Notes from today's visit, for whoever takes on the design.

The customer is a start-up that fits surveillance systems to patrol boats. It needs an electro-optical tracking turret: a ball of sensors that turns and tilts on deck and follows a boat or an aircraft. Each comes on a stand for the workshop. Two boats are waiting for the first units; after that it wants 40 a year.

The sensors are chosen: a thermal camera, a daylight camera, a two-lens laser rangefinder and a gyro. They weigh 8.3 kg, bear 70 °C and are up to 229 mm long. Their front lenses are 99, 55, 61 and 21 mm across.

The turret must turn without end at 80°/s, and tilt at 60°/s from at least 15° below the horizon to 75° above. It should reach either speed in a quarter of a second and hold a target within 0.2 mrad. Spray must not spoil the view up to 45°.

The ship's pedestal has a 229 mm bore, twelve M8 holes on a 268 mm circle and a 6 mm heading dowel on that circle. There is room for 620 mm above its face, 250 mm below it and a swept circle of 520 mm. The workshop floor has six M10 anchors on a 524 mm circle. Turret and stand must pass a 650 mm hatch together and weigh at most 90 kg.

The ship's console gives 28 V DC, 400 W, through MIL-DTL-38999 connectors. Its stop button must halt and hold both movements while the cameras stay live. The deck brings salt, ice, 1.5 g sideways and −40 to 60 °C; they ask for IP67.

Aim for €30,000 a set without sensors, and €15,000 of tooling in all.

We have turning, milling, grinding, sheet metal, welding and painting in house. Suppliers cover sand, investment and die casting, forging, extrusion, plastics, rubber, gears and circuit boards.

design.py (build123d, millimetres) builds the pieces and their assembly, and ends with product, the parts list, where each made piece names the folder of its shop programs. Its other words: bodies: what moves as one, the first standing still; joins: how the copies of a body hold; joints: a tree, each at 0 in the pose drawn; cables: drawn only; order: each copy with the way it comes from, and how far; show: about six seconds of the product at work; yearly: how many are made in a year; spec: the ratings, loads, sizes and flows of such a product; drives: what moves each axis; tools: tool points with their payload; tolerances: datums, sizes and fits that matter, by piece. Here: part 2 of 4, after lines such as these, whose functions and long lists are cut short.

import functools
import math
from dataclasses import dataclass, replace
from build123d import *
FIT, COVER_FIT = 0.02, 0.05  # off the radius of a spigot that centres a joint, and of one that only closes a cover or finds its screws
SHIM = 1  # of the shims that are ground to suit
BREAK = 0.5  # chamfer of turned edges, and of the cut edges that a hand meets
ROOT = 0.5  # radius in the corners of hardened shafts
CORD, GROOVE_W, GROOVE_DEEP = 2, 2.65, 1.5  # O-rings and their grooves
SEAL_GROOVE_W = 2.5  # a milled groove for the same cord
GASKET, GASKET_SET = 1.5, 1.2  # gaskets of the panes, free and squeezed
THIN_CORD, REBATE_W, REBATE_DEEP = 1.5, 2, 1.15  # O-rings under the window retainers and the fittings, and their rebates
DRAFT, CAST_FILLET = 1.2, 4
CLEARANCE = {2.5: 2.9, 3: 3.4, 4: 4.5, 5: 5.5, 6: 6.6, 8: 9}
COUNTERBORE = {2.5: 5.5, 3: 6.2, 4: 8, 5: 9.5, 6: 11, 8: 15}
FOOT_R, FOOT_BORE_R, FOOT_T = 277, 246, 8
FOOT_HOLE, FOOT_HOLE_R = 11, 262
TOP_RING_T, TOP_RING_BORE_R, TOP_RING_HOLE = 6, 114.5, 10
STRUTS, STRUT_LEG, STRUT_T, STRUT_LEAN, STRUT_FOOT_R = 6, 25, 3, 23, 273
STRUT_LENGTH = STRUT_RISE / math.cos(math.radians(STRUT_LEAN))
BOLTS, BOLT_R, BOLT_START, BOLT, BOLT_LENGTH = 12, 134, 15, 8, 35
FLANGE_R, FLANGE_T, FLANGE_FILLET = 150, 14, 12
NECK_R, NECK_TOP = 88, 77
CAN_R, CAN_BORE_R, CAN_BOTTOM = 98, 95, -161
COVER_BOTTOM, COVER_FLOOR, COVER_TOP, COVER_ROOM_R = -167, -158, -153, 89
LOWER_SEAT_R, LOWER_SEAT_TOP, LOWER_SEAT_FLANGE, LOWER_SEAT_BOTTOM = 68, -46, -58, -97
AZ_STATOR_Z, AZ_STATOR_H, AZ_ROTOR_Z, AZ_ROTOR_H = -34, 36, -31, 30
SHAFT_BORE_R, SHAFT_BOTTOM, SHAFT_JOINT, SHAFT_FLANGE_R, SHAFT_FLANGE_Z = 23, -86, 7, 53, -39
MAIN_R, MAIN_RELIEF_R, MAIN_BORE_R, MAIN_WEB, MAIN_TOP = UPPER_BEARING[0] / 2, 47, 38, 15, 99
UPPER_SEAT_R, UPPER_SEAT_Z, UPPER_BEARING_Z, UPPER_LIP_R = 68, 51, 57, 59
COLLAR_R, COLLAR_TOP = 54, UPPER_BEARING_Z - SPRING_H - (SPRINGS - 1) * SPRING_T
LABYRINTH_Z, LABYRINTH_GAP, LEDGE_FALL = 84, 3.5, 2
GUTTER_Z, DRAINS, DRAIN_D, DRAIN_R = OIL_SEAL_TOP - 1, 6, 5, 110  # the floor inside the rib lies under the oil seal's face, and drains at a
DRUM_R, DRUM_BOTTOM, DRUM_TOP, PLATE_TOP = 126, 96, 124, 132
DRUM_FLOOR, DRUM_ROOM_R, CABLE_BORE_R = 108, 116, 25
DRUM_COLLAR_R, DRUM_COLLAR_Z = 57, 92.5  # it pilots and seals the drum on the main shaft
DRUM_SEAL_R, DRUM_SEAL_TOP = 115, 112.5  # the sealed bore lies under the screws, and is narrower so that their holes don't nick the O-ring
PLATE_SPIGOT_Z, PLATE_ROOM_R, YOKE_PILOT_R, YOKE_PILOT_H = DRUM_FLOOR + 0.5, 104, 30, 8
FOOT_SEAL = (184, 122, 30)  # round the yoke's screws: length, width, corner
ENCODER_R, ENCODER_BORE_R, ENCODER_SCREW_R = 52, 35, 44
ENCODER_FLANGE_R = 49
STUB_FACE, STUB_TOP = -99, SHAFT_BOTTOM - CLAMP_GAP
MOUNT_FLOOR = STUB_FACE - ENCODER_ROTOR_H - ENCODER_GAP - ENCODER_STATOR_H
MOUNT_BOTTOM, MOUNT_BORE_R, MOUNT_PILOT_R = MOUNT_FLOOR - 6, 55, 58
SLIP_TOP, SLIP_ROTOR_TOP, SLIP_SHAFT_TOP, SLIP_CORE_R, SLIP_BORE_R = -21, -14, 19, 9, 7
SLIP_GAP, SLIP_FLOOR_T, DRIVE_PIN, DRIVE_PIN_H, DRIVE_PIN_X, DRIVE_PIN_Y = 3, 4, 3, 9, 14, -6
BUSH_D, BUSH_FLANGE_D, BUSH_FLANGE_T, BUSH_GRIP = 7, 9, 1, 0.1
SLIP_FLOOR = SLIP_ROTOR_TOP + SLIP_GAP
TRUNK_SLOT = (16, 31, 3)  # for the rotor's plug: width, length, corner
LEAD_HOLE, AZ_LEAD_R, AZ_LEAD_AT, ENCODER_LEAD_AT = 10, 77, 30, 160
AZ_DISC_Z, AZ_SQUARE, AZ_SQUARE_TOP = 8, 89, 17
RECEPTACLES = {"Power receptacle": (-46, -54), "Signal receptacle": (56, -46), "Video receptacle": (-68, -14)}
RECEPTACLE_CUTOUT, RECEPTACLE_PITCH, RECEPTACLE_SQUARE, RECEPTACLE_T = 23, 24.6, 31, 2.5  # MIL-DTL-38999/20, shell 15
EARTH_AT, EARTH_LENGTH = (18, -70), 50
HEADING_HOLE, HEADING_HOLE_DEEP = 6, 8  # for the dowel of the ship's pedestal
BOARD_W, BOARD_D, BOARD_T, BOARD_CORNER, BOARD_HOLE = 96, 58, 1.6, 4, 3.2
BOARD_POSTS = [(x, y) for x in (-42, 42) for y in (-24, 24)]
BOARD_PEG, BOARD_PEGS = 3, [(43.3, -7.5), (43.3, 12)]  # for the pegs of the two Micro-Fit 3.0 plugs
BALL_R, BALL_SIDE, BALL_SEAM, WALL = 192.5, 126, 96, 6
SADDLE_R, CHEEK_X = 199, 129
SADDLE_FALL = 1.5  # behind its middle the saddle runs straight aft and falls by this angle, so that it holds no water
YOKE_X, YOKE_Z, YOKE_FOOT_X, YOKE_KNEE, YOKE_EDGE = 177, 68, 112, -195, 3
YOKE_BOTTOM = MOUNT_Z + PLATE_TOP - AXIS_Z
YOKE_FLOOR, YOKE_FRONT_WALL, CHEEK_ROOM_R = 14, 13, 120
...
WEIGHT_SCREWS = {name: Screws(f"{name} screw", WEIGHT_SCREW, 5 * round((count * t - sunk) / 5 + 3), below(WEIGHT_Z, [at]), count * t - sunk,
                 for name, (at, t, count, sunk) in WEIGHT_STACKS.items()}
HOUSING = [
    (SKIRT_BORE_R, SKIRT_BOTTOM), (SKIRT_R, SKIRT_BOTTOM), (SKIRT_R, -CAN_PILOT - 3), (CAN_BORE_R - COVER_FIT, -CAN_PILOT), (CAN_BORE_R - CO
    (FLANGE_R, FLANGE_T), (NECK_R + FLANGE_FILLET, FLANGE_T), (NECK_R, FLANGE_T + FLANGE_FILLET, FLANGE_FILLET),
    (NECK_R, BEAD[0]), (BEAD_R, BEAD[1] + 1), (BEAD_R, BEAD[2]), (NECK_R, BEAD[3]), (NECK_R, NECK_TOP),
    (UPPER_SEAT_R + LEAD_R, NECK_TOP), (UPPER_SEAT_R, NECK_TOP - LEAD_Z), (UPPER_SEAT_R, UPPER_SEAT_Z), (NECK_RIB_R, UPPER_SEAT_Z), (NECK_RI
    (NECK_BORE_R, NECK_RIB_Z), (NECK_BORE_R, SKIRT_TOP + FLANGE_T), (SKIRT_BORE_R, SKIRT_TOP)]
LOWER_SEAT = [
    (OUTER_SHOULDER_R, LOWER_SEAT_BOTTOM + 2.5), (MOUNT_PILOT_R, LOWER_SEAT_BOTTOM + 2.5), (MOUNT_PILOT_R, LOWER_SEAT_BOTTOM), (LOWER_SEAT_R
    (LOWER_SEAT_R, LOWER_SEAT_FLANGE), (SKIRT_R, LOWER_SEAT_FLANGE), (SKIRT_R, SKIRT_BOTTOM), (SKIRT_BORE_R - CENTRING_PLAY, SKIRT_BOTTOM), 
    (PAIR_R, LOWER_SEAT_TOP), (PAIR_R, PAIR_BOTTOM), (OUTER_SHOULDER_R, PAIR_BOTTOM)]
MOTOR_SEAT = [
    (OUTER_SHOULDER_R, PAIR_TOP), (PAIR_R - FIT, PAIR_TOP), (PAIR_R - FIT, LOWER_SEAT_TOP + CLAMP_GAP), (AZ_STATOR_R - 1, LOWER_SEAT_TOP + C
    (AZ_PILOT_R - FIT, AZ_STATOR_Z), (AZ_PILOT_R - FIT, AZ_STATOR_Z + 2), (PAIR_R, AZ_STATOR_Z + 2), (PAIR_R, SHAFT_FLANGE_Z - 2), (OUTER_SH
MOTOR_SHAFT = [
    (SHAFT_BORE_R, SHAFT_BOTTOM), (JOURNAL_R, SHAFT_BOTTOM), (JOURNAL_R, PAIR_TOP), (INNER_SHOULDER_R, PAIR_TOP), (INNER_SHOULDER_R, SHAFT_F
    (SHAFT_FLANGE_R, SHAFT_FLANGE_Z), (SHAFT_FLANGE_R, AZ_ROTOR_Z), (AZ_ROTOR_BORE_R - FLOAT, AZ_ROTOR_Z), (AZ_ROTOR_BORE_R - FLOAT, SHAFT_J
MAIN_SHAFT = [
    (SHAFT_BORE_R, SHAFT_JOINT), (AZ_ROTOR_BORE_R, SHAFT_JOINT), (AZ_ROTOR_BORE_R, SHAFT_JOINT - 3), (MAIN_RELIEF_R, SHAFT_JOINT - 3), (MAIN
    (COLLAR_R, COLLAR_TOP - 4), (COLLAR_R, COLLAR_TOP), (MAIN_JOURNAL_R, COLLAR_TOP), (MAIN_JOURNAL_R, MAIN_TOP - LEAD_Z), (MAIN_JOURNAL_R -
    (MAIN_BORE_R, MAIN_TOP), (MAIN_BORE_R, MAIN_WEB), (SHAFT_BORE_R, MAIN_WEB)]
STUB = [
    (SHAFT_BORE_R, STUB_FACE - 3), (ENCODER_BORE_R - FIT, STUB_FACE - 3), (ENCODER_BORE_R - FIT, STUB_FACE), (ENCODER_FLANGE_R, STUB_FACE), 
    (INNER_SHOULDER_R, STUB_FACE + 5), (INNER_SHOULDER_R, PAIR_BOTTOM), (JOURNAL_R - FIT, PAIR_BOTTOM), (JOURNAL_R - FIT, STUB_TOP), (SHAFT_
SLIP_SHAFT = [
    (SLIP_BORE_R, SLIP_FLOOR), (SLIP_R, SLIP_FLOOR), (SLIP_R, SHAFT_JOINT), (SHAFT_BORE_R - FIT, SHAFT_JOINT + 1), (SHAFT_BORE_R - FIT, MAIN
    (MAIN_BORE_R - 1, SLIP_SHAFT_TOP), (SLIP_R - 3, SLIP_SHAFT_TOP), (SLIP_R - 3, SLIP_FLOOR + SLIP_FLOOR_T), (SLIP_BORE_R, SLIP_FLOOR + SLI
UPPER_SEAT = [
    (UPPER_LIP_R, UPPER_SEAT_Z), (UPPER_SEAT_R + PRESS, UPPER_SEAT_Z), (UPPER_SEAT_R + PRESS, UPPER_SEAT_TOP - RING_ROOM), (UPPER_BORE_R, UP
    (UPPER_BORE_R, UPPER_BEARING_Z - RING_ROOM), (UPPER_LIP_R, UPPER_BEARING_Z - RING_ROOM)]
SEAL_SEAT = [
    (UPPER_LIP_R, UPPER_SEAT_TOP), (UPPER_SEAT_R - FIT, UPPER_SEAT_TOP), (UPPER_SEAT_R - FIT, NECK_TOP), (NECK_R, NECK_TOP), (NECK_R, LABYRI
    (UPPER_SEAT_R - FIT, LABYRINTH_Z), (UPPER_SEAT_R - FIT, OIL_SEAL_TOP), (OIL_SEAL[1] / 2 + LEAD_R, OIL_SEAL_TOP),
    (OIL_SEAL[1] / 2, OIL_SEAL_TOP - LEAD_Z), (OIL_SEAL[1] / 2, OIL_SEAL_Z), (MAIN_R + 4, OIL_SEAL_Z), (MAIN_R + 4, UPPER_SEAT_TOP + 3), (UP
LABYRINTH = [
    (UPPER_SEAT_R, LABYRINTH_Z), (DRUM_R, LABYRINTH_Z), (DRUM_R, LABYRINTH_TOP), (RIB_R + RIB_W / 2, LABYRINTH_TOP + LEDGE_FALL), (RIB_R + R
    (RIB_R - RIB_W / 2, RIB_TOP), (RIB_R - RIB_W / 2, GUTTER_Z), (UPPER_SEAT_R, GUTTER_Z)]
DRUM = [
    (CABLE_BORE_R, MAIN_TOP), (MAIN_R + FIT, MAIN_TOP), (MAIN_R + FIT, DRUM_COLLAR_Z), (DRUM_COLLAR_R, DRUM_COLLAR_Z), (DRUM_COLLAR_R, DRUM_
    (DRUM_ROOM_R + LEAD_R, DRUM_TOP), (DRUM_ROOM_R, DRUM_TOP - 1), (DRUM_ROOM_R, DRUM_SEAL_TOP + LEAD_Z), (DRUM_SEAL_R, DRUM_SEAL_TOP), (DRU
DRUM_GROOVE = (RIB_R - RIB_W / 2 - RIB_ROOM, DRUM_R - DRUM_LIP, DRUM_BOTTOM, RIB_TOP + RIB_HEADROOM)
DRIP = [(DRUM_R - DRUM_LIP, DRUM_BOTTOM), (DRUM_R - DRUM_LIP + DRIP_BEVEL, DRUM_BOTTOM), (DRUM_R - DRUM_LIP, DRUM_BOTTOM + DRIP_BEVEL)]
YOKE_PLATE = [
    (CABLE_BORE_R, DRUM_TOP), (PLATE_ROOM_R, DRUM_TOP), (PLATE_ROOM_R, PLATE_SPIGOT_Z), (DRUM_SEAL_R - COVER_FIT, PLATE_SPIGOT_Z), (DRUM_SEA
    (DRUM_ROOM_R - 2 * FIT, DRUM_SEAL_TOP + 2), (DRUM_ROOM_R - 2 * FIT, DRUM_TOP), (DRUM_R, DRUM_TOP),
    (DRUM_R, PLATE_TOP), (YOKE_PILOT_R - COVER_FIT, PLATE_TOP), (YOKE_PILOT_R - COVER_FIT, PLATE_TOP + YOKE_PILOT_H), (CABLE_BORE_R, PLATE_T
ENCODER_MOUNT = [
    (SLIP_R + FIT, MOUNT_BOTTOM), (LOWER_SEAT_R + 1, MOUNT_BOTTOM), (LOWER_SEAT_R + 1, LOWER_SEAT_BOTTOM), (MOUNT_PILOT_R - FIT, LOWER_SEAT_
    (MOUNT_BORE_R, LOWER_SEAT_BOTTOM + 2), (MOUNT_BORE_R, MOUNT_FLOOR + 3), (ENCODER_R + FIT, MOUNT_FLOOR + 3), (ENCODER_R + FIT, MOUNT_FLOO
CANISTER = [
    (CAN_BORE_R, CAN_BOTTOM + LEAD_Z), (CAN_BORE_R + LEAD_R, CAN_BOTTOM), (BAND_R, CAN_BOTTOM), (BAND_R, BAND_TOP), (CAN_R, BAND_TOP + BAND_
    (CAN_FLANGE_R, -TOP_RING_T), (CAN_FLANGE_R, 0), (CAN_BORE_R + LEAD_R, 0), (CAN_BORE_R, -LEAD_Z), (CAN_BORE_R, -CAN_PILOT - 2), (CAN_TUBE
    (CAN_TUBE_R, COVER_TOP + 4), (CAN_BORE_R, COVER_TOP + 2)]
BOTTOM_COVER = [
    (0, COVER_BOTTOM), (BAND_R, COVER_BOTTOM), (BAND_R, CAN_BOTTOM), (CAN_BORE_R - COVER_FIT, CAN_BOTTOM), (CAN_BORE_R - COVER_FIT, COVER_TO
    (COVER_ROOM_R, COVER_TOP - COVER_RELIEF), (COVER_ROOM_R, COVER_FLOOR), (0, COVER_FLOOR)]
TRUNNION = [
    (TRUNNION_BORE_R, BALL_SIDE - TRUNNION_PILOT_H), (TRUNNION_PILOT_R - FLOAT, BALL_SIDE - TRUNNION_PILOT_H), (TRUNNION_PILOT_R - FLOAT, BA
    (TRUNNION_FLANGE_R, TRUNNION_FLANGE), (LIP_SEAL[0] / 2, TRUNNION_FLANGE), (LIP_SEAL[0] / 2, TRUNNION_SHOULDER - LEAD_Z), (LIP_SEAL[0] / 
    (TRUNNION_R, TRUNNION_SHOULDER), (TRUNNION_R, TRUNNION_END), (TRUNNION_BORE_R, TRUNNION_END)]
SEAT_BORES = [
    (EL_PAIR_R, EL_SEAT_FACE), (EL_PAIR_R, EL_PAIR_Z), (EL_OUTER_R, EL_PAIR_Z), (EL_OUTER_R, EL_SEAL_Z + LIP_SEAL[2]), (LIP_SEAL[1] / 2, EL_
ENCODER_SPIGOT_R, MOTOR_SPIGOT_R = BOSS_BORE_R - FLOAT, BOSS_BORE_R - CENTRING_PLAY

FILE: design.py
ENCODER_SIDE_SEAT = [*SEAT_BORES, (ENCODER_SPIGOT_R, EL_SEAL_Z), (ENCODER_SPIGOT_R, BOSS_X), (ENCODER_SIDE_R, BOSS_X), (ENCODER_SIDE_R, EL_SEAT_FACE)]
MOTOR_SIDE_SEAT = [
    *SEAT_BORES, (MOTOR_SPIGOT_R, EL_SEAL_Z), (MOTOR_SPIGOT_R, BOSS_X), (MOTOR_SIDE_R, BOSS_X), (MOTOR_SIDE_R, EL_STATOR_Z + 3),
    (EL_STATOR_R + FIT, EL_STATOR_Z + 3), (EL_STATOR_R + FIT, EL_STATOR_Z), (CLAMP_R + 1, EL_STATOR_Z), (CLAMP_R + 1, EL_SEAT_FACE)]
SEAT_WAIST = (SEAT_WAIST_R, MOTOR_SIDE_R, BOSS_X + SEAT_FLANGE_T, EL_STATOR_Z - SEAT_SHELF_T)
CLAMP_RING = [
    (EL_OUTER_R - 1, EL_PAIR_END + 1), (EL_OUTER_R, EL_PAIR_END), (EL_PAIR_R - FIT, EL_PAIR_END), (EL_PAIR_R - FIT, EL_SEAT_FACE + SHIM), (CLAMP_R, EL_SEAT_FACE + SHIM), (CLAMP_R, CLAMP_FACE),
    (ENCODER_BORE_R - FIT, CLAMP_FACE), (ENCODER_BORE_R - FIT, CLAMP_FACE + 2), (EL_OUTER_R - 1, CLAMP_FACE + 2)]
ROTOR_HUB = [
    (CUP_BORE_R, TRUNNION_END), (EL_JOURNAL_R + FIT, TRUNNION_END), (EL_JOURNAL_R + FIT, EL_PAIR_END + 3), (EL_INNER_R + 1, EL_PAIR_END + 3), (EL_INNER_R + 1, EL_ROTOR_Z),
    (EL_ROTOR_BORE_R - FIT, EL_ROTOR_Z), (EL_ROTOR_BORE_R - FIT, EL_ROTOR_TOP), (ROTOR_FLANGE_R, EL_ROTOR_TOP), (ROTOR_FLANGE_R, EL_ROTOR_TOP + ROTOR_FLANGE_T),
    (CUP_R, EL_ROTOR_TOP + ROTOR_FLANGE_T), (CUP_R, EL_SQUARE_TOP), (CUP_BORE_R, EL_SQUARE_TOP)]
BRIDGE = [
    (BRIDGE_BORE_R, EL_BRAKE_TOP), (EL_BRAKE_R + FIT, EL_BRAKE_TOP), (EL_BRAKE_R + FIT, BRIDGE_STEP - 1), (BRIDGE_ROOM_R, BRIDGE_STEP - 1), (BRIDGE_ROOM_R, EL_STATOR_TOP),
    (EL_STATOR_R + FIT, EL_STATOR_TOP), (EL_STATOR_R + FIT, EL_STATOR_TOP - BRIDGE_LIP), (BRIDGE_R, EL_STATOR_TOP - BRIDGE_LIP), (BRIDGE_R, BRIDGE_STEP - 2), (BRIDGE_R - 3, BRIDGE_STEP),
    (BRIDGE_ROOM_R + 4, BRIDGE_STEP), (BRIDGE_ROOM_R, BRIDGE_TOP), (BRIDGE_BORE_R, BRIDGE_TOP)]
STOP_HUB = [
    (TRUNNION_BORE_R, TRUNNION_END + HUB_GAP), (EL_JOURNAL_R + FIT, TRUNNION_END + HUB_GAP), (EL_JOURNAL_R + FIT, EL_PAIR_END), (EL_INNER_R, EL_PAIR_END), (EL_INNER_R, HUB_WEB - 2),
    (ENCODER_BORE_R - FIT, HUB_WEB - 2), (ENCODER_BORE_R - FIT, STOP_FLANGE), (VANE_R, STOP_FLANGE), (VANE_R, STOP_FLANGE + HUB_FLANGE_T),
    (EL_JOURNAL_R + 2, STOP_FLANGE + HUB_FLANGE_T), (EL_JOURNAL_R + 2, HUB_WEB), (TRUNNION_BORE_R, HUB_WEB)]
POST_H = POST_SCREWS.grip - POST_WASHER
STOP_POST = [
    (CLEARANCE[5] / 2, 0), (POST_R, 0), (POST_R, POST_SHOULDER - EL_SEAT_FACE), (POST_NECK_R, POST_SHOULDER - EL_SEAT_FACE), (POST_NECK_R, POST_H), (CLEARANCE[5] / 2, POST_H)]
CAP_DOME_R = ((CAP_STEP_R - BREAK) ** 2 + (CAP_CROWN - CAP_SHOULDER) ** 2) / (2 * (CAP_CROWN - CAP_SHOULDER))
SIDE_CAP = [
    (0, CAP_FLOOR), (CAP_FLOOR_R, CAP_FLOOR), (CAP_ROOM_R, CAP_STEP), (CAP_ROOM_R, CAP_SPIGOT), (BARREL_MOUTH_R - COVER_FIT, CAP_SPIGOT), (BARREL_MOUTH_R - COVER_FIT, BARREL_END),
    (BARREL_R, BARREL_END), (BARREL_R, CAP_RIM), (CAP_STEP_R, CAP_STEP), (CAP_STEP_R, CAP_SHOULDER - BREAK), (CAP_STEP_R - BREAK, CAP_SHOULDER), (0, CAP_CROWN, -CAP_DOME_R)]
RETAINERS = {name: [  # each seats on the floor of its well, so that its pocket sets the squeeze of the pane's gaskets and its rebate that of the O-ring
    (d / 2 - RETAINER_POCKET_IN, 0), (d / 2 - REBATE_W, 0), (d / 2 - REBATE_W, REBATE_DEEP), (d / 2 - RETAINER_GAP, REBATE_DEEP), (d / 2 - RETAINER_GAP, RETAINER_H), (d / 2 - APERTURE_IN, RETAINER_H),
    (d / 2 - APERTURE_IN, RETAINER_H - RETAINER_LIP), (d / 2 - RETAINER_POCKET_IN, RETAINER_H - RETAINER_LIP)] for name, (x, y, d) in WINDOWS.items()}
WEIGHT_BORE_R, WEIGHT_MOUTH_R = CLEARANCE[WEIGHT_SCREW] / 2, COUNTERBORE[WEIGHT_SCREW] / 2
WEIGHTS = {name: [
    (WEIGHT_BORE_R, 0), (WEIGHT_D / 2, 0), (WEIGHT_D / 2, t), *([(WEIGHT_MOUTH_R, t), (WEIGHT_MOUTH_R, t - sunk)] if sunk else []), (WEIGHT_BORE_R, t - sunk)]
    for name, (at, t, count, sunk) in WEIGHT_STACKS.items()}

# O-ring grooves: radius of the bore that is sealed, level of the groove's middle
CAN_GROOVE, COVER_GROOVE = (CAN_BORE_R, -6), (CAN_BORE_R, CAN_BOTTOM + 4.2)
SEAL_SEAT_GROOVE, PLATE_GROOVE = (UPPER_SEAT_R, NECK_TOP - 3.5), (DRUM_SEAL_R, DRUM_SEAL_TOP - 1.3)
SEAT_GROOVE, CAP_GROOVE = (BOSS_BORE_R, BOSS_X - 4), (BARREL_MOUTH_R, BARREL_END - 4)
SHAFT_GROOVE = (MAIN_R, DRUM_COLLAR_Z + 2.7)  # this one lies in the drum's bore, and its radius is the shaft's

# ---------------------------------------------------------------- Holes of each piece
AZ_LEAD = [polar(AZ_LEAD_R, AZ_LEAD_AT)]
HEADING_REAM = Holes(below(0, [(BOLT_R, 0)]), HEADING_HOLE, HEADING_HOLE_DEEP, "ream", False)
HOUSING_HOLES = [Holes(below(0, BOLT_POINTS), CLEARANCE[BOLT], FLANGE_T), LOWER_SEAT_SCREWS.tapped, LOWER_SEAT_DOWELS.tight, LABYRINTH_SCREWS.tapped, LABYRINTH_DOWEL.tight,
                 HEADING_REAM.to_shoulder, CAN_SCREWS.tapped]
LOWER_SEAT_HOLES = [LOWER_SEAT_SCREWS.clear, Holes([place * Pos(0, 0, LOWER_SEAT_SCREWS.grip) for place in LOWER_SEAT_DOWELS.places], POTTING_HOLE, LOWER_SEAT_SCREWS.grip), MOUNT_SCREWS.tapped, MOUNT_DOWEL.tight, MOTOR_SEAT_SCREWS.tapped, MOTOR_SEAT_DOWEL.tight,
                    Holes(above(LOWER_SEAT_TOP, AZ_LEAD), LEAD_HOLE, LOWER_SEAT_TOP - LOWER_SEAT_FLANGE)]
MOTOR_SEAT_HOLES = [MOTOR_SEAT_SCREWS.clear, MOTOR_SEAT_DOWEL.through(AZ_STATOR_Z + 2 - LOWER_SEAT_TOP), AZ_STATOR_SCREWS.tapped, Holes(above(AZ_STATOR_Z, AZ_LEAD), LEAD_HOLE, AZ_STATOR_Z - LOWER_SEAT_TOP)]
MOTOR_SHAFT_HOLES = [SHAFT_SCREWS.tapped, SHAFT_DOWEL.tight, STUB_SCREWS.tapped, STUB_DOWEL.tight, AZ_ROTOR_SCREWS.tapped]
MAIN_SHAFT_HOLES = [DRUM_SCREWS.tapped, DRUM_DOWEL.tight, Holes([place * FLIP for place in SHAFT_SCREWS.places], CLEARANCE[5], MAIN_WEB - SHAFT_JOINT), SHAFT_DOWEL.through(MAIN_WEB - SHAFT_JOINT).from_behind]
STUB_HOLES = [STUB_SCREWS.clear, replace(STUB_DOWEL.through(SHAFT_BOTTOM - STUB_FACE + 3), depth=STUB_TOP - STUB_FACE + 3), ROTOR_RING_SCREWS.tapped.seen_from(AZ_ROTOR_RING)]
SLIP_SHAFT_HOLES = [replace(SHAFT_SCREWS.clear, depth=SLIP_SHAFT_TOP - MAIN_WEB), Holes(below(SLIP_FLOOR, DRIVE_PINS), BUSH_D, SLIP_FLOOR_T), TRUNK_SOCKET_SCREWS.tapped.from_behind]
SEAL_SEAT_HOLES = [Holes([place * Pos(0, 0, LABYRINTH_Z - NECK_TOP) for place in LABYRINTH_SCREWS.places], CLEARANCE[5], LABYRINTH_Z - NECK_TOP), LABYRINTH_DOWEL.through(LABYRINTH_Z - NECK_TOP)]
GUTTER_T = GUTTER_Z - LABYRINTH_Z
LABYRINTH_HOLES = [replace(LABYRINTH_SCREWS.clear, depth=GUTTER_T), replace(LABYRINTH_DOWEL.through(GUTTER_Z - NECK_TOP), depth=GUTTER_T),
                   Holes(above(GUTTER_Z, circle_of(DRAIN_R, DRAINS, 30)), DRAIN_D, GUTTER_T)]
DRUM_HUB_HOLES = [holes.from_behind for holes in (DRUM_SCREWS.clear, DRUM_DOWEL.through(DRUM_SCREWS.grip), HEAD_SOCKET_SCREWS.tapped, HEAD_EARTH_SCREW.tapped)]
DRUM_SIDE_HOLES = replace(PLATE_SCREWS.clear, depth=DRUM_R - DRUM_ROOM_R + 0.5)
YOKE_PLATE_HOLES = [replace(YOKE_SCREWS.clear, places=[place * FLIP for place in YOKE_SCREWS.places]), YOKE_DOWEL.loose,
                    replace(GUIDE_DOWEL.through(PLATE_TOP - DRUM_FLOOR, 0.2), depth=PLATE_TOP - DRUM_TOP)]
ENCODER_MOUNT_HOLES = [MOUNT_SCREWS.clear, MOUNT_DOWEL.through(LOWER_SEAT_BOTTOM - MOUNT_BOTTOM), SLIP_SCREWS.tapped,
                       replace(STATOR_RING_SCREWS, wall=MOUNT_FLOOR - MOUNT_BOTTOM).tapped.seen_from(AZ_STATOR_RING).from_behind]
ENCODER_LEAD_HOLE = Holes([Rot(0, 0, ENCODER_LEAD_AT) * Pos(LOWER_SEAT_R + 1, 0, MOUNT_FLOOR + LEAD_HOLE / 2 + 1) * RIGHT], LEAD_HOLE, LOWER_SEAT_R + 2 - ENCODER_R)
# Two jacking threads in each flange push canister, bottom cover and caps off their O-rings
CAN_JACKS = Holes(above(0, circle_of(CAN_SCREW_R, 2)), 5, TOP_RING_T, "tap")
COVER_JACKS = Holes(below(COVER_BOTTOM, circle_of(COVER_SCREW_R, 2)), 4, CAN_BOTTOM - COVER_BOTTOM, "tap")
CAP_JACKS = Holes(above(BARREL_END + CAP_SCREWS.clear.depth, circle_of(CAP_SCREW_R, 2, 22.5)), 4, CAP_SCREWS.clear.depth, "tap", counterbore=(COUNTERBORE[3], 3), rise=CAP_SCREWS.rise)
CAP_HOLES = [CAP_SCREWS.clear, CAP_JACKS]
CANISTER_HOLES = [replace(CAN_SCREWS.clear, places=[place * FLIP for place in CAN_SCREWS.places]), COVER_SCREWS.tapped, CAN_JACKS]
EARTH_TAP = Holes(below(COVER_BOTTOM, [EARTH_AT]), 8, COVER_FLOOR - COVER_BOTTOM, "tap")
BOTTOM_COVER_HOLES = [COVER_SCREWS.clear, COVER_JACKS, RECEPTACLE_SCREWS.tapped, EARTH_TAP, Holes(below(COVER_BOTTOM, RECEPTACLES.values()), RECEPTACLE_CUTOUT, COVER_FLOOR - COVER_BOTTOM),
                      DRIVE_SCREWS.tapped, CONTROL_SCREWS.tapped, BASE_SOCKET_SCREWS.tapped]
TRUNNION_HOLES = [TRUNNION_SCREWS.clear, HUB_SCREWS.tapped, TRUNNION_DOWEL.tight, HUB_DOWEL.tight]
ENCODER_SIDE_HOLES = [SEAT_SCREWS.clear, CLAMP_SCREWS.tapped, POST_SCREWS.tapped, SWITCH_SCREWS.tapped.seen_from(*SWITCH_PLACES)]
MOTOR_SIDE_HOLES = [replace(SEAT_SCREWS, sunk=EL_STATOR_Z - BOSS_X - SEAT_SCREWS.grip).clear, CLAMP_SCREWS.tapped, EL_STATOR_SCREWS.tapped]
CLAMP_RING_HOLES = [CLAMP_SCREWS.clear, STATOR_RING_SCREWS.tapped.seen_from(EL_STATOR_RING)]

ROTOR_HUB_HOLES = [CUP_SCREWS.clear, HUB_DOWEL.through(CUP_FLOOR - TRUNNION_END), EL_ROTOR_SCREWS.clear]
BRIDGE_HOLES = [BRIDGE_SCREWS.clear, EL_BRAKE_SCREWS.clear]
STOP_HUB_HOLES = [HUB_SCREWS.clear, HUB_DOWEL.through(HUB_SCREWS.grip), Holes(above(STOP_FLANGE + HUB_FLANGE_T, circle_of(ENCODER_SCREW_R, 3, 90)), 3, HUB_FLANGE_T, "tap")]
YOKE_HOLES = [
    YOKE_SCREWS.tapped.seen_from(TABLE_IN_YOKE), YOKE_DOWEL.tight.seen_from(TABLE_IN_YOKE), SEAT_SCREWS.tapped.seen_from(*SIDES), CAP_SCREWS.tapped.seen_from(*SIDES),
    HATCH_SCREWS.tapped, FITTING_SCREWS.tapped.seen_from(*FITTING_PLACES), Holes(FITTING_PLACES, FITTING_BORE + 0.5, YOKE_FRONT_WALL - FITTING_SPOT)]
ARM_SOCKET_TAPS = ARM_SOCKET_SCREWS.tapped.seen_from(*SIDES)
FRAME_HOLES = [TRUNNION_SCREWS.tapped.seen_from(*SIDES), TRUNNION_DOWEL.loose.seen_from(*SIDES), SHELL_SCREWS.tapped.seen_from(*ENDS), SHELL_DOWELS.tight.seen_from(*ENDS), BENCH_SCREWS.tapped,
               BENCH_DOWELS.tight.to_shoulder]
FRONT_SHELL_HOLES = [SHELL_SCREWS.clear, SHELL_DOWELS.loose, *(replace(RETAINER_SCREWS[name].clear.seen_from(WELLS[name]), rise=1) for name in WINDOWS)]
DESICCATOR_TAP = Holes(above(REAR_SPOT_Z, [(0, 0)]), 20, REAR_SPOT_Z - REAR_BOSS_Z, "tap")
REAR_SHELL_HOLES = [SHELL_SCREWS.clear, SHELL_DOWELS.loose, DESICCATOR_TAP, *(screws.tapped for screws in WEIGHT_SCREWS.values())]
BENCH_HOLES = [BENCH_SCREWS.clear, *(screws.clear for screws in SENSOR_SCREWS), GYRO_SCREWS.tapped, FAN_SCREWS.tapped, STIR_SCREWS.tapped, BENCH_DOWELS.loose, SENSOR_DOWELS.tight,
               Holes(above(BENCH_FRONT, [PANE_LEAD_AT]), PANE_LEAD_HOLE, BENCH_T)]


def well_drain(window, side):
    """It is drilled from the shell's flat side, and breaks into the well level with the retainer's face."""
    x, y, d = WINDOWS[window]
    inlet = Vector(x, y, RETAINER_FACE + WELL_DRAIN_D / 2) + Vector(polar(d / 2, side * WELL_DRAIN_AT - 90))
    fall = Vector(side, -math.tan(math.radians(WELL_DRAIN_DOWN)), -math.tan(math.radians(WELL_DRAIN_AFT)))
    run = fall * (BALL_SIDE - side * inlet.X)
    return Holes([Location(Plane(inlet + run, z_dir=fall))], WELL_DRAIN_D, round(run.length + WELL_DRAIN_D * 0.7), rise=1)


def slot_centre(window, toward):
    """Of the half of the slot that is cut from this well."""
    here, there = (Vector(WINDOWS[name][:2]) for name in (window, toward))
    return here + (there - here).normalized() * (WINDOWS[window][2] / 2 + WELL_SLOT_REACH - WELL_SLOT_D / 2)


WELL_DRAIN_HOLES = [well_drain(window, side) for window, side in WELL_DRAINS.items()]
WELL_SLOTS = {"Transmitter": slot_centre("Transmitter", "Receiver"), "Receiver": slot_centre("Receiver", "Transmitter")}


# ================================================================ Sketches and features that several pieces share
def half_section(points, edge=BREAK, root=0):
    """The half section of a round piece on the XZ plane, with its square outer corners chamfered and its inner ones rounded."""
    with BuildSketch() as sketch:
        with BuildLine():
            for start, end in zip(points[-1:] + points, points):
                if len(end) == 3:
                    RadiusArc(start[:2], end[:2], end[2])
                else:
                    Line(start[:2], end)
        make_face()
        sense = sum(a[0] * b[1] - b[0] * a[1] for a, b in zip(points[-1:] + points, points))
        corners = {True: [], False: []}
        for a, b, c in zip(points[-1:] + points, points, points[1:] + points[:1]):
            u, v = Vector(b[0] - a[0], b[1] - a[1]), Vector(c[0] - b[0], c[1] - b[1])
            if b[0] > 0 and abs(u.dot(v)) < 1e-6:
                corners[u.cross(v).Z * sense > 0].append(Vector(b[:2]))
        for outer, feature, size in ((True, chamfer, edge), (False, fillet, root)):
            if size:
                feature([v for v in sketch.vertices() if any((Vector(v) - corner).length < 1e-6 for corner in corners[outer])], size)
    return Plane.XZ * sketch.sketch


def band(inner, outer, low, high):
    return [(inner, low), (outer, low), (outer, high), (inner, high)]


def o_ring_groove(groove):
    r, z = groove
    return half_section(band(r - GROOVE_DEEP, r + 0.1, z - GROOVE_W / 2, z + GROOVE_W / 2), 0)


def bore_groove(groove):
    r, z = groove
    return half_section(band(r - 0.1, r + GROOVE_DEEP, z - GROOVE_W / 2, z + GROOVE_W / 2), 0)


def face_groove(bore):
    return half_section(band(bore / 2, bore / 2 + REBATE_W, 0, REBATE_DEEP), 0)


def drill(*sets):
    """Cuts sets of holes into the piece that is being built."""
    for holes in sets:
        r, top, core = holes.d / 2, holes.rise + 0.01, holes.drill_d / 2
        if holes.counterbore:
            mouth = [(holes.counterbore[0] / 2, top), (holes.counterbore[0] / 2, -holes.counterbore[1]), (r, -holes.counterbore[1])]
        elif holes.countersink:
            mouth = [(holes.countersink / 2 + top, top), (r, r - holes.countersink / 2)]
        else:
            mouth = [(r, top)]
        if holes.through or holes.kind == "flat":
            depth = holes.depth + 0.01 * holes.through
            floor = [(r, -depth), (0, -depth)]
        else:
            step = [(r, -holes.depth)] + [(core, -holes.depth)] if core < r else []
            floor = [*step, (core, -holes.drill_depth), (0, -holes.drill_depth - 0.6 * core)]
        tool = Solid.revolve(half_section([(0, top), *mouth, *floor], 0).face(), 360, Axis.Z)
        with Locations(*holes.places):
            add(tool, mode=Mode.SUBTRACT)


def flatted_disc(radius, half_width, corner=0):
    """A disc with both sides cut off."""
    with BuildSketch() as sketch:
        Circle(radius)
        Rectangle(2 * half_width, 3 * radius, mode=Mode.INTERSECT)
        if corner:
            fillet([v for v in sketch.vertices() if abs(abs(v.X) - half_width) < 1e-6], corner)
    return sketch.sketch


def seal_path(offset=0):
    return flatted_disc(RIM_R + SEAL_OFFSET + offset, RIM_X + SEAL_OFFSET + offset, RIM_CORNER + SEAL_OFFSET + offset)


def foot_seal_path(offset=0):
    length, width, corner = FOOT_SEAL
    with BuildSketch() as sketch:
        RectangleRounded(length + 2 * offset, width + 2 * offset, corner + offset)
    return sketch.sketch


def hatch_seal_path(offset=0):
    out = HATCH_SEAL_OFFSET + offset
    with BuildSketch() as sketch:
        with Locations((0, OPENING_Y)):
            RectangleRounded(OPENING_W + 2 * out, OPENING_H + 2 * out, OPENING_CORNER + out)
    return sketch.sketch


def trunnion_seal_path(offset=0):
    with BuildSketch() as sketch:
        Circle(TRUNNION_SEAL_R + offset)
    return sketch.sketch


def cord_groove(path, face):
    """Cuts the groove of a cord seal into a face of the piece that is being built."""
    extrude(face * Pos(0, 0, -GROOVE_DEEP) * (path(SEAL_GROOVE_W / 2) - path(-SEAL_GROOVE_W / 2)), GROOVE_DEEP, mode=Mode.SUBTRACT)


def zone(radius, half_width):
    """The slice of a ball between two planes square to X."""
    edge = leg(radius, half_width)
    return Solid.revolve(half_section([(0, -half_width), (edge, -half_width), (edge, half_width, -radius), (0, half_width)], 0).face(), 360, Axis.Z).rotate(Axis.Z, 90).rotate(Axis.Y, 90)


def saddle(radius, half_width):
    """The ball's room in the yoke: a zone in front, and behind it a trough that falls aft."""
    flare = radius * math.tan(math.radians(SADDLE_FALL))
    with BuildPart() as room:
        revolve(half_section([(0, -radius), (radius + flare, -radius), (radius, 0), (0, radius, -radius)], 0), Axis.Z)
        Box(2 * half_width, 3 * radius, 3 * radius, mode=Mode.INTERSECT)
    return room.part


def cable_notch():
    with BuildSketch(Plane.XY.offset(BOSS_X)) as sketch:
        with Locations((0, -NOTCH_R)):
            RectangleRounded(NOTCH_W, 40, NOTCH_CORNER, align=(Align.CENTER, Align.MAX))
    return sketch.sketch


def square(across, corner=0):
    """What a brake's disc slides on."""
    with BuildSketch() as sketch:
        RectangleRounded(across, across, corner) if corner else Rectangle(across, across)
    return sketch.sketch


def bridge_slot():
    """For the brake's socket and its lead."""
    with BuildSketch() as sketch:
        with Locations((0, -BRIDGE_SLOT_R)):
            RectangleRounded(BRIDGE_SLOT_W, BRIDGE_R - BRIDGE_SLOT_R + BRIDGE_SLOT_W, BRIDGE_SLOT_CORNER, align=(Align.CENTER, Align.MAX))
    return sketch.sketch


# ================================================================ Stand
def make_foot_ring():
    with BuildPart() as part:
        with BuildSketch():
            Circle(FOOT_R)
            Circle(FOOT_BORE_R, mode=Mode.SUBTRACT)
            with Locations(*FOOT_POINTS):
                Circle(FOOT_HOLE / 2, mode=Mode.SUBTRACT)
        extrude(amount=FOOT_T)
        chamfer(part.edges().filter_by(GeomType.CIRCLE), BREAK)
    return part.part


def make_top_ring():
    with BuildPart() as part:
        with BuildSketch():
            Circle(FLANGE_R)
            Circle(TOP_RING_BORE_R, mode=Mode.SUBTRACT)
            with Locations(*BOLT_POINTS):
                Circle(TOP_RING_HOLE / 2, mode=Mode.SUBTRACT)
        extrude(amount=TOP_RING_T)
        chamfer(part.edges().filter_by(GeomType.CIRCLE), BREAK)
    return part.part


def make_strut():
    """Angle iron, its corner on Z, sawn level at both ends."""
    lean = math.radians(STRUT_LEAN)
    level = Vector(-math.sin(lean) / math.sqrt(2), -math.sin(lean) / math.sqrt(2), math.cos(lean))
    with BuildPart() as part:
        with BuildSketch():
            Polygon((0, 0), (STRUT_LEG, 0), (STRUT_LEG, STRUT_T), (STRUT_T, STRUT_T), (STRUT_T, STRUT_LEG), (0, STRUT_LEG), align=None)
        extrude(amount=STRUT_LENGTH + STRUT_LEG)
        split(bisect_by=Plane((0, 0, 0), z_dir=level), keep=Keep.TOP)
        split(bisect_by=Plane((0, 0, STRUT_LENGTH), z_dir=level), keep=Keep.BOTTOM)
    return part.part


# ================================================================ Azimuth unit
def make_azimuth_housing():
    with BuildPart() as part:
        revolve(half_section(HOUSING), Axis.Z)
        revolve(o_ring_groove(CAN_GROOVE), Axis.Z, mode=Mode.SUBTRACT)
        drill(*HOUSING_HOLES)
    return part.part


def make_lower_bearing_seat():
    with BuildPart() as part:
        revolve(half_section(LOWER_SEAT), Axis.Z)
        drill(*LOWER_SEAT_HOLES)
    return part.part


def make_motor_seat():
    with BuildPart() as part:
        revolve(half_section(MOTOR_SEAT), Axis.Z)
        drill(*MOTOR_SEAT_HOLES)
    return part.part


def make_motor_shaft():
    with BuildPart() as part:
        revolve(half_section(MOTOR_SHAFT, root=ROOT), Axis.Z)
        drill(*MOTOR_SHAFT_HOLES)
    return part.part


def make_main_shaft():
    with BuildPart() as part:
        revolve(half_section(MAIN_SHAFT, root=ROOT), Axis.Z)
        with BuildSketch(Plane.XZ):  # four flats for the brake's disc
            with Locations((AZ_SQUARE / 2, 0)):
                RectangleRounded(COLLAR_R - AZ_SQUARE / 2, AZ_SQUARE_TOP, ROOT, align=(Align.MIN, Align.MIN))
        flat = extrude(amount=AZ_SQUARE / 4, both=True, mode=Mode.PRIVATE)
        with PolarLocations(0, 4):
            add(flat, mode=Mode.SUBTRACT)
        drill(*MAIN_SHAFT_HOLES)
    return part.part


def make_encoder_stub():
    """Also the pressure ring of the lower bearings' inner rings."""
    with BuildPart() as part:
        revolve(half_section(STUB), Axis.Z)
        drill(*STUB_HOLES)
    return part.part


def make_slip_ring_shaft():
    with BuildPart() as part:
        revolve(half_section(SLIP_SHAFT), Axis.Z)
        with BuildSketch(Plane.XY.offset(SLIP_FLOOR)):
            RectangleRounded(*TRUNK_SLOT)
        extrude(amount=SLIP_FLOOR_T, mode=Mode.SUBTRACT)
        drill(*SLIP_SHAFT_HOLES)
    return part.part


def make_upper_bearing_seat():
    with BuildPart() as part:
        revolve(half_section(UPPER_SEAT), Axis.Z)
    return part.part


def make_seal_seat():
    with BuildPart() as part:
        revolve(half_section(SEAL_SEAT), Axis.Z)
        revolve(o_ring_groove(SEAL_SEAT_GROOVE), Axis.Z, mode=Mode.SUBTRACT)
        drill(*SEAL_SEAT_HOLES, NECK_SCREW_TAP)
    return part.part


def make_labyrinth_ring():
    with BuildPart() as part:
        revolve(half_section(LABYRINTH), Axis.Z)
        drill(*LABYRINTH_HOLES)
    return part.part


def make_output_drum():
    """The output flange: a pan that takes the yoke plate, grooved underneath for the labyrinth's rib."""
    with BuildPart() as part:
        revolve(half_section(DRUM), Axis.Z)
        revolve(half_section(band(*DRUM_GROOVE), 0), Axis.Z, mode=Mode.SUBTRACT)
        revolve(half_section(DRIP, 0), Axis.Z, mode=Mode.SUBTRACT)
        revolve(bore_groove(SHAFT_GROOVE), Axis.Z, mode=Mode.SUBTRACT)
        drill(*DRUM_HUB_HOLES, GUIDE_DOWEL.tight.to_shoulder, DRUM_SIDE_HOLES)
    return part.part


def make_yoke_plate():
    with BuildPart() as part:
        revolve(half_section(YOKE_PLATE), Axis.Z)
        revolve(o_ring_groove(PLATE_GROOVE), Axis.Z, mode=Mode.SUBTRACT)
        cord_groove(foot_seal_path, Pos(0, 0, PLATE_TOP))
        drill(*YOKE_PLATE_HOLES, HEAD_PLUG_SCREWS.tapped, PLATE_SCREWS.tapped)
    return part.part


def make_encoder_mount():
    with BuildPart() as part:
        revolve(half_section(ENCODER_MOUNT), Axis.Z)
        drill(*ENCODER_MOUNT_HOLES, ENCODER_LEAD_HOLE)
    return part.part


def make_canister():
    with BuildPart() as part:
        revolve(half_section(CANISTER), Axis.Z)
        drill(*CANISTER_HOLES)
    return part.part


def make_bottom_cover():
    with BuildPart() as part:
        revolve(half_section(BOTTOM_COVER), Axis.Z)
        revolve(o_ring_groove(COVER_GROOVE), Axis.Z, mode=Mode.SUBTRACT)
        drill(*BOTTOM_COVER_HOLES)
    return part.part


def make_drive_board():
    with BuildPart() as part:
        with BuildSketch():
            RectangleRounded(BOARD_W, BOARD_D, BOARD_CORNER)
            with Locations(*BOARD_POSTS):
                Circle(BOARD_HOLE / 2, mode=Mode.SUBTRACT)
            with Locations(*BOARD_PEGS):
                Circle(BOARD_PEG / 2, mode=Mode.SUBTRACT)
        extrude(amount=BOARD_T)
    return part.part


def make_controller_board():
    """It has the drive's outline and holes."""
    return make_drive_board()


# ================================================================ Yoke
def yoke_body(stock=0):
    """Block, cheeks and barrels, solid; with stock under the foot and on the barrels' ends for the casting."""
    blend_r = BARREL_R + BARREL_BLEND
    blend_x = leg(BALL_R + BARREL_BLEND, blend_r)
    tangent = BALL_R / (BALL_R + BARREL_BLEND)
    arm = half_section([(0, CHEEK_X), (leg(BALL_R, CHEEK_X), CHEEK_X), (blend_r * tangent, blend_x * tangent, -BALL_R),
                        (BARREL_R, blend_x, BARREL_BLEND), (BARREL_R, BARREL_END + stock), (0, BARREL_END + stock)], 0)
    low = YOKE_BOTTOM - 5
    foot_x = YOKE_FOOT_X + 2 - 5 * (YOKE_X - YOKE_FOOT_X) / (YOKE_KNEE - YOKE_BOTTOM)
    with BuildPart() as body:
        with BuildSketch():
            Polygon((-foot_x, low), (foot_x, low), (YOKE_X, YOKE_KNEE), (YOKE_X, -20), (-YOKE_X, -20), (-YOKE_X, YOKE_KNEE), align=None)
        extrude(amount=YOKE_Z, both=True, taper=DRAFT)
        faces = body.faces().sort_by(Axis.Z)
        fillet([e for face in (faces[0], faces[-1]) for e in face.edges() if low + 5 < e.center().Y < -30], YOKE_EDGE / 2)
        if not stock:
            split(bisect_by=Plane((0, YOKE_BOTTOM, 0), z_dir=(0, 1, 0)), keep=Keep.TOP)
        with Locations(*SIDES):
            add(Solid.revolve(arm.face(), 360, Axis.Z).rotate(Axis.Z, 90))
    return body.part


def yoke_room(stock=0):
    """The hollow of the casting: base, arms, cheeks and barrels in one."""
    inner, plate = BALL_R - WALL, CHEEK_X + WALL
    cheek = half_section([(0, plate), (CHEEK_ROOM_R, plate), (CHEEK_ROOM_R, leg(inner, CHEEK_ROOM_R)), (BARREL_ROOM_R, leg(inner, BARREL_ROOM_R), -inner),
                          (BARREL_ROOM_R, BARREL_END + 1), (0, BARREL_END + 1)], 0)
    floor, side = YOKE_BOTTOM + YOKE_FLOOR, YOKE_X - WALL - 1
    with BuildPart() as room:
        with BuildSketch(Plane.XY.offset(WALL - YOKE_Z)):
            Polygon((-YOKE_FOOT_X - 9, floor), (YOKE_FOOT_X + 9, floor), (side, YOKE_KNEE + 4), (side, -20), (-side, -20), (-side, YOKE_KNEE + 4), align=None)
        extrude(amount=2 * YOKE_Z - WALL - YOKE_FRONT_WALL)
        fillet([e for e in room.edges() if e.center().Y < -21], CAST_FILLET)
        add(saddle(SADDLE_R + WALL, plate), mode=Mode.SUBTRACT)
        with Locations(*SIDES):
            add(Solid.revolve(cheek.face(), 360, Axis.Z).rotate(Axis.Z, 90))
        Cylinder(BOSS_R, 2 * (BOSS_X + stock), rotation=(0, 90, 0), mode=Mode.SUBTRACT)
    return room.part

def make_yoke():
    mouth = half_section([(0, 0), (BOSS_BORE_R, 0), (BOSS_BORE_R, BOSS_X - BREAK), (BOSS_BORE_R + BREAK, BOSS_X), (BOSS_BORE_R + BREAK, BARREL_END - BARREL_MOUTH_DEEP),
                          (BARREL_MOUTH_R, BARREL_END - BARREL_MOUTH_DEEP), (BARREL_MOUTH_R, BARREL_END - BREAK), (BARREL_MOUTH_R + BREAK, BARREL_END), (0, BARREL_END)], 0)
    with BuildPart() as part:
        add(yoke_body())
        add(saddle(SADDLE_R, CHEEK_X), mode=Mode.SUBTRACT)
        add(yoke_room(), mode=Mode.SUBTRACT)
        with Locations(*SIDES):
            add(Solid.revolve(mouth.face(), 360, Axis.Z), mode=Mode.SUBTRACT)
        drill(Holes(below(PLATE_TOP, [(0, 0)]), 2 * YOKE_PILOT_R, YOKE_FLOOR, countersink=2 * (YOKE_PILOT_R + BREAK)).seen_from(TABLE_IN_YOKE))
        with BuildSketch(Plane.XY.offset(YOKE_Z)):
            with Locations((0, HATCH_Y)):
                RectangleRounded(HATCH_W + 2 * HATCH_GAP, HATCH_H + 2 * HATCH_GAP, HATCH_CORNER + HATCH_GAP)
        extrude(amount=-HATCH_T, mode=Mode.SUBTRACT)
        cord_groove(hatch_seal_path, Pos(0, 0, YOKE_Z - HATCH_T))
        with BuildSketch(Plane.XY.offset(YOKE_Z)):
            with Locations((0, OPENING_Y)):
                RectangleRounded(OPENING_W, OPENING_H, OPENING_CORNER)
        extrude(amount=-YOKE_FRONT_WALL - CAST_FILLET, mode=Mode.SUBTRACT)
        with Locations(*FITTING_PLACES):
            Cylinder(FITTING_D / 2 + 0.5, FITTING_SPOT, align=UPRIGHT, mode=Mode.SUBTRACT)
        drill(*YOKE_HOLES, ARM_SOCKET_TAPS)
    return part.part


def make_hatch_cover():
    with BuildPart() as part:
        with BuildSketch(Plane.XY.offset(YOKE_Z - HATCH_T)):
            with Locations((0, HATCH_Y)):
                RectangleRounded(HATCH_W, HATCH_H, HATCH_CORNER)
        extrude(amount=HATCH_T)
        drill(HATCH_SCREWS.clear)
    return part.part


def make_side_cap():
    with BuildPart() as part:
        revolve(half_section(SIDE_CAP), Axis.Z)
        revolve(o_ring_groove(CAP_GROOVE), Axis.Z, mode=Mode.SUBTRACT)
        drill(*CAP_HOLES)
    return part.part


# ================================================================ Elevation joints
def make_trunnion():
    with BuildPart() as part:
        revolve(half_section(TRUNNION, root=ROOT), Axis.Z)
        drill(*TRUNNION_HOLES)
    return part.part


def make_motor_side_seat():
    with BuildPart() as part:
        revolve(half_section(MOTOR_SIDE_SEAT), Axis.Z)
        revolve(half_section(band(*SEAT_WAIST), 0), Axis.Z, mode=Mode.SUBTRACT)
        revolve(o_ring_groove(SEAT_GROOVE), Axis.Z, mode=Mode.SUBTRACT)
        extrude(cable_notch(), 40, mode=Mode.SUBTRACT)
        drill(*MOTOR_SIDE_HOLES)
    return part.part


def make_encoder_side_seat():
    with BuildPart() as part:
        revolve(half_section(ENCODER_SIDE_SEAT), Axis.Z)
        revolve(o_ring_groove(SEAT_GROOVE), Axis.Z, mode=Mode.SUBTRACT)
        extrude(cable_notch(), 40, mode=Mode.SUBTRACT)
        drill(*ENCODER_SIDE_HOLES)
    return part.part


def make_clamp_ring():
    with BuildPart() as part:
        revolve(half_section(CLAMP_RING), Axis.Z)
        drill(*CLAMP_RING_HOLES)
    return part.part


def make_clamp_shim():
    """Ground so that the clamp ring nips the bearings' outer rings by 0.02 as it seats."""
    with BuildPart() as part:
        with BuildSketch(Plane.XY.offset(EL_SEAT_FACE)):
            Circle(CLAMP_R)
            Circle(EL_PAIR_R + ROOT + 0.1, mode=Mode.SUBTRACT)
            with PolarLocations(CLAMP_SCREW_R, 2 * len(CLAMP_SCREWS.places)):
                Circle(CLAMP_SHIM_HOLE / 2, mode=Mode.SUBTRACT)
        extrude(amount=SHIM)
    return part.part


def make_rotor_hub():
    with BuildPart() as part:
        revolve(half_section(ROTOR_HUB), Axis.Z)
        with BuildSketch(Plane.XY.offset(CUP_FLOOR)):
            Circle(CUP_R)
            add(square(EL_SQUARE, EL_SQUARE_CORNER), mode=Mode.SUBTRACT)
        extrude(amount=EL_SQUARE_TOP - CUP_FLOOR, mode=Mode.SUBTRACT)
        drill(*ROTOR_HUB_HOLES)
    return part.part


def make_brake_bridge():
    with BuildPart() as part:
        revolve(half_section(BRIDGE), Axis.Z)
        extrude(bridge_slot(), BRIDGE_TOP, mode=Mode.SUBTRACT)
        drill(*BRIDGE_HOLES)
    return part.part


def stop_outline():
    """The stop hub's flange with its vane, which stands out past the turned rim."""
    with BuildSketch() as sketch:
        Circle(VANE_R + 1)
        Polygon((0, 0), *(polar(2 * VANE_R, VANE_AT + way * VANE_HALF) for way in (-1, 0, 1)), align=None, mode=Mode.INTERSECT)
        Circle(ENCODER_FLANGE_R)
        fillet([v for v in sketch.vertices() if Vector(v).length < STOP_R], VANE_ROOT)
    return sketch.sketch


def make_stop_hub():
    with BuildPart() as part:
        revolve(half_section(STOP_HUB), Axis.Z)
        extrude(stop_outline(), CAP_FLOOR, mode=Mode.INTERSECT)
        drill(*STOP_HUB_HOLES)
    return part.part


def make_centring_shim():
    """Ground to the thickness that centres the ball between the cheeks."""
    with BuildPart() as part:
        with BuildSketch(Plane.XY.offset(TRUNNION_SHOULDER)):
            Circle(EL_INNER_R)
            Circle(EL_JOURNAL_R + ROOT + 0.1, mode=Mode.SUBTRACT)
        extrude(amount=EL_PAIR_Z - TRUNNION_SHOULDER)
    return part.part


def make_stop_post():
    with BuildPart() as part:
        revolve(half_section(STOP_POST, BREAK / 2), Axis.Z)
    return part.part


# ================================================================ Ball
def frame_room(stock=0):
    """The hollow of the centre frame, with its two openings."""
    with BuildPart() as room:
        add(zone(BALL_R - WALL, BALL_SIDE - SIDE_WALL))
        Box(2 * BALL_R, 2 * BALL_R, 2 * (BALL_SEAM - RIM_T), mode=Mode.INTERSECT)
        fillet([e for e in room.edges() if abs(e.center().Z) > 1 or abs(e.center().X) > 1], CAST_FILLET)
        extrude(flatted_disc(RIM_R, RIM_X, RIM_CORNER), BALL_SEAM + 1, both=True)
        with Locations(*(side * Pos(0, 0, SIDE_BOSS_X) for side in SIDES)):
            Cylinder(SIDE_BOSS_R, 10, align=UPRIGHT, mode=Mode.SUBTRACT)
        with BuildSketch(Plane.XY.offset(BENCH_Z - PAD_H)) as ledges:
            Rectangle(2 * LEDGE_X, 2 * BALL_R)
            Rectangle(2 * LEDGE_X, 2 * LEDGE_Y, mode=Mode.SUBTRACT)
        extrude(amount=-LEDGE_T, mode=Mode.SUBTRACT)
        with BuildSketch(Plane.XY.offset(BENCH_Z - PAD_H)):
            add(ledges.sketch_local)
            Circle(BENCH_R, mode=Mode.INTERSECT)
        extrude(amount=PAD_H + stock, mode=Mode.SUBTRACT)
    return room.part


def make_centre_frame():
    with BuildPart() as part:
        add(zone(BALL_R, BALL_SIDE))
        Box(2 * BALL_R, 2 * BALL_R + 2, 2 * BALL_SEAM, mode=Mode.INTERSECT)
        add(frame_room(), mode=Mode.SUBTRACT)
        for end in ENDS:
            cord_groove(seal_path, end * Pos(0, 0, BALL_SEAM))
        for side in SIDES:
            cord_groove(trunnion_seal_path, side * Pos(0, 0, BALL_SIDE))
        drill(Holes([Pos(0, 0, BALL_SIDE)], 2 * TRUNNION_PILOT_R, BALL_SIDE - SIDE_BOSS_X, countersink=2 * (TRUNNION_PILOT_R + BREAK)).seen_from(*SIDES), *FRAME_HOLES)
    return part.part


def shell_body(stock=0):
    """The solid cap of the ball that both shells are cast as; its flat sides have draft."""
    with BuildPart() as body:
        add(zone(BALL_R, BALL_SIDE + 4))
        with BuildSketch(Plane.XY.offset(BALL_SEAM - 4)):
            Rectangle(2 * BALL_SIDE, 3 * BALL_R)
        extrude(amount=BALL_R, taper=DRAFT, mode=Mode.INTERSECT)
        split(bisect_by=Plane.XY.offset(BALL_SEAM - stock), keep=Keep.TOP)
    return body.part


def break_shell_edges(shell):
    """Chamfers the rim of the shell that is being built, and the mouth of each well, counterbore and seat in its skin."""
    skin = max(shell.faces().filter_by(GeomType.SPHERE), key=lambda face: face.radius)
    rim = shell.faces().filter_by(Plane.XY).sort_by(Axis.Z)[0].outer_wire()
    chamfer([edge for wire in (rim, *skin.inner_wires()) for edge in wire.edges()], BREAK)


def shell_room():
    with BuildPart() as room:
        add(zone(BALL_R - WALL, BALL_SIDE))
        extrude(Pos(0, 0, BALL_SEAM - 5) * flatted_disc(RIM_R, SHELL_RIM_X, RIM_CORNER), BALL_R, mode=Mode.INTERSECT)
    return room.part


def front_shell_room():
    with BuildPart() as room:
        add(shell_room())
        with BuildSketch(Plane.XY.offset(WELL_BACK)):
            for x, y, d in WINDOWS.values():
                with Locations((x, y)):
                    Circle(d / 2 + WELL_WALL)
            Polygon(*(WINDOWS[name][:2] for name in ("Thermal", "Daylight", "Transmitter", "Receiver")), align=None)
            with Locations(*WELL_SLOTS.values()):
                Circle(WELL_SLOT_D / 2 + DRAIN_WALL)
            for drain in WELL_DRAIN_HOLES:  # a rib round each drain
                outlet, inlet = (Vector(at.X, at.Y) for at in ((drain.places[0] * Pos(0, 0, -z)).position for z in (0, drain.depth)))
                SlotCenterPoint((outlet + inlet) / 2, inlet, WELL_DRAIN_D + 2 * DRAIN_WALL)
            with Locations(WEDGE_AT):
                Circle(WEDGE_D / 2)
            with Locations(WEB_POCKET_AT):
                Circle(WEB_POCKET_D / 2, mode=Mode.SUBTRACT)
        extrude(amount=BALL_R, mode=Mode.SUBTRACT)
    return room.part


def make_front_shell():
    with BuildPart() as part:
        add(shell_body())
        add(front_shell_room(), mode=Mode.SUBTRACT)
        for name, (x, y, d) in WINDOWS.items():
            with Locations(WELLS[name]):
                Cylinder(d / 2, BALL_R, align=UPRIGHT, mode=Mode.SUBTRACT)
                Cylinder(d / 2 - APERTURE_IN, 2 * (WELL_FLOOR - WELL_BACK + 1), mode=Mode.SUBTRACT)
        with BuildSketch(Plane.XY.offset(RETAINER_FACE)):
            for name, end in WELL_SLOTS.items():
                SlotCenterPoint((Vector(WINDOWS[name][:2]) + end) / 2, end, WELL_SLOT_D)
        extrude(amount=WELL_SLOT_W, mode=Mode.SUBTRACT)
        drill(*FRONT_SHELL_HOLES, *WELL_DRAIN_HOLES)
        break_shell_edges(part)
    return part.part


def rear_shell_room(stock=0):
    with BuildPart() as room:
        add(shell_room())
        with Locations(*((*at, WEIGHT_Z - stock) for at, *_ in WEIGHT_STACKS.values())):
            Cone(WEIGHT_BOSS_D / 2, WEIGHT_BOSS_D / 2 + 2, 40, align=UPRIGHT, mode=Mode.SUBTRACT)
        with Locations((0, 0, REAR_BOSS_Z)):
            Cone(REAR_BOSS_D / 2, REAR_BOSS_D / 2 + 2, 20, rotation=(0, 0, 90), align=UPRIGHT, mode=Mode.SUBTRACT)
    return room.part


def make_rear_shell():
    """It mirrors the front shell's seam and screws"""
    with BuildPart() as part:
        add(shell_body())
        add(rear_shell_room(), mode=Mode.SUBTRACT)
        with BuildSketch(Plane.XY.offset(REAR_SPOT_Z)):
            Circle(REAR_SPOT_D / 2)
        extrude(amount=BALL_R - REAR_SPOT_Z + 1, mode=Mode.SUBTRACT)
        drill(*REAR_SHELL_HOLES)
        break_shell_edges(part)
    return part.part


def make_retainer(window):
    with BuildPart() as part:
        revolve(half_section(RETAINERS[window], BREAK / 2), Axis.Z)
        drill(RETAINER_SCREWS[window].tapped)
    return part.part


def pane_radius(window):
    return WINDOWS[window][2] / 2 - RETAINER_POCKET_IN - PANE_ROOM


def make_window_seal(window):
    """One lies under the pane, and one between the pane and the retainer's lip."""
    with BuildPart() as part:
        with BuildSketch():
            Circle(pane_radius(window) + PANE_ROOM / 2)
            Circle(WINDOWS[window][2] / 2 - APERTURE_IN, mode=Mode.SUBTRACT)
        extrude(amount=GASKET)
    return part.part


def make_sensor_bench():
    with BuildPart() as part:
        extrude(Pos(0, 0, BENCH_Z) * flatted_disc(BENCH_R, BENCH_X, RIM_CORNER), BENCH_T)
        with BuildSketch(Plane.XY.offset(BENCH_Z)):
            for name, d in SENSOR_BORES.items():
                with Locations(WINDOWS[name][:2]):
                    Circle(d / 2)
            with Locations(FAN_AT, STIR_AT):
                Circle(FAN_BORE / 2)
        extrude(amount=BENCH_T, mode=Mode.SUBTRACT)
        with BuildSketch(Plane.XY.offset(BENCH_FRONT)):
            for x, y, width, height in BENCH_POCKETS:
                with Locations((x, y)):
                    RectangleRounded(width, height, BENCH_POCKET_CORNER)
        extrude(amount=-BENCH_POCKET, mode=Mode.SUBTRACT)
        drill(*BENCH_HOLES)
    return part.part


def make_boresight_shim():
    """The four under a sensor are ground, at the collimator, until its line of sight is that of the others."""
    with BuildPart() as part:
        with BuildSketch():
            Circle(SENSOR_SHIM_D / 2)
            Circle(CLEARANCE[4] / 2, mode=Mode.SUBTRACT)
        extrude(amount=SHIM)
    return part.part


def rangefinder_face(more=0):
    receiver, transmitter = Vector(WINDOWS["Receiver"][:2]), Vector(WINDOWS["Transmitter"][:2])
    with BuildSketch() as sketch:
        with Locations(receiver):
            Circle(RANGEFINDER_R + more)
        SlotCenterPoint((receiver + transmitter) / 2, transmitter, RANGEFINDER_LOBE + 2 * more)
    return sketch.sketch


def gap_pad(outline, level, windows, screws, dowel):
    """It fills the gap that a sensor's shims leave, and is too soft to move its line of sight. It is drawn at its free thickness."""
    with BuildPart() as pad:
        with BuildSketch(Plane.XY.offset(level + (SHIM - GAP_PAD_T) / 2)):
            add(outline)
            for name in windows:
                with Locations(WINDOWS[name][:2]):
                    Circle(SENSOR_BORES[name] / 2 + 2 * GAP_PAD_ROOM + 1, mode=Mode.SUBTRACT)
            for places, d in ((screws.places, SENSOR_SHIM_D), ([dowel], SENSOR_DOWELS.d)):
                with Locations(*((place.position.X, place.position.Y) for place in places)):
                    Circle(d / 2 + GAP_PAD_ROOM, mode=Mode.SUBTRACT)
        extrude(amount=GAP_PAD_T)
    return pad.part
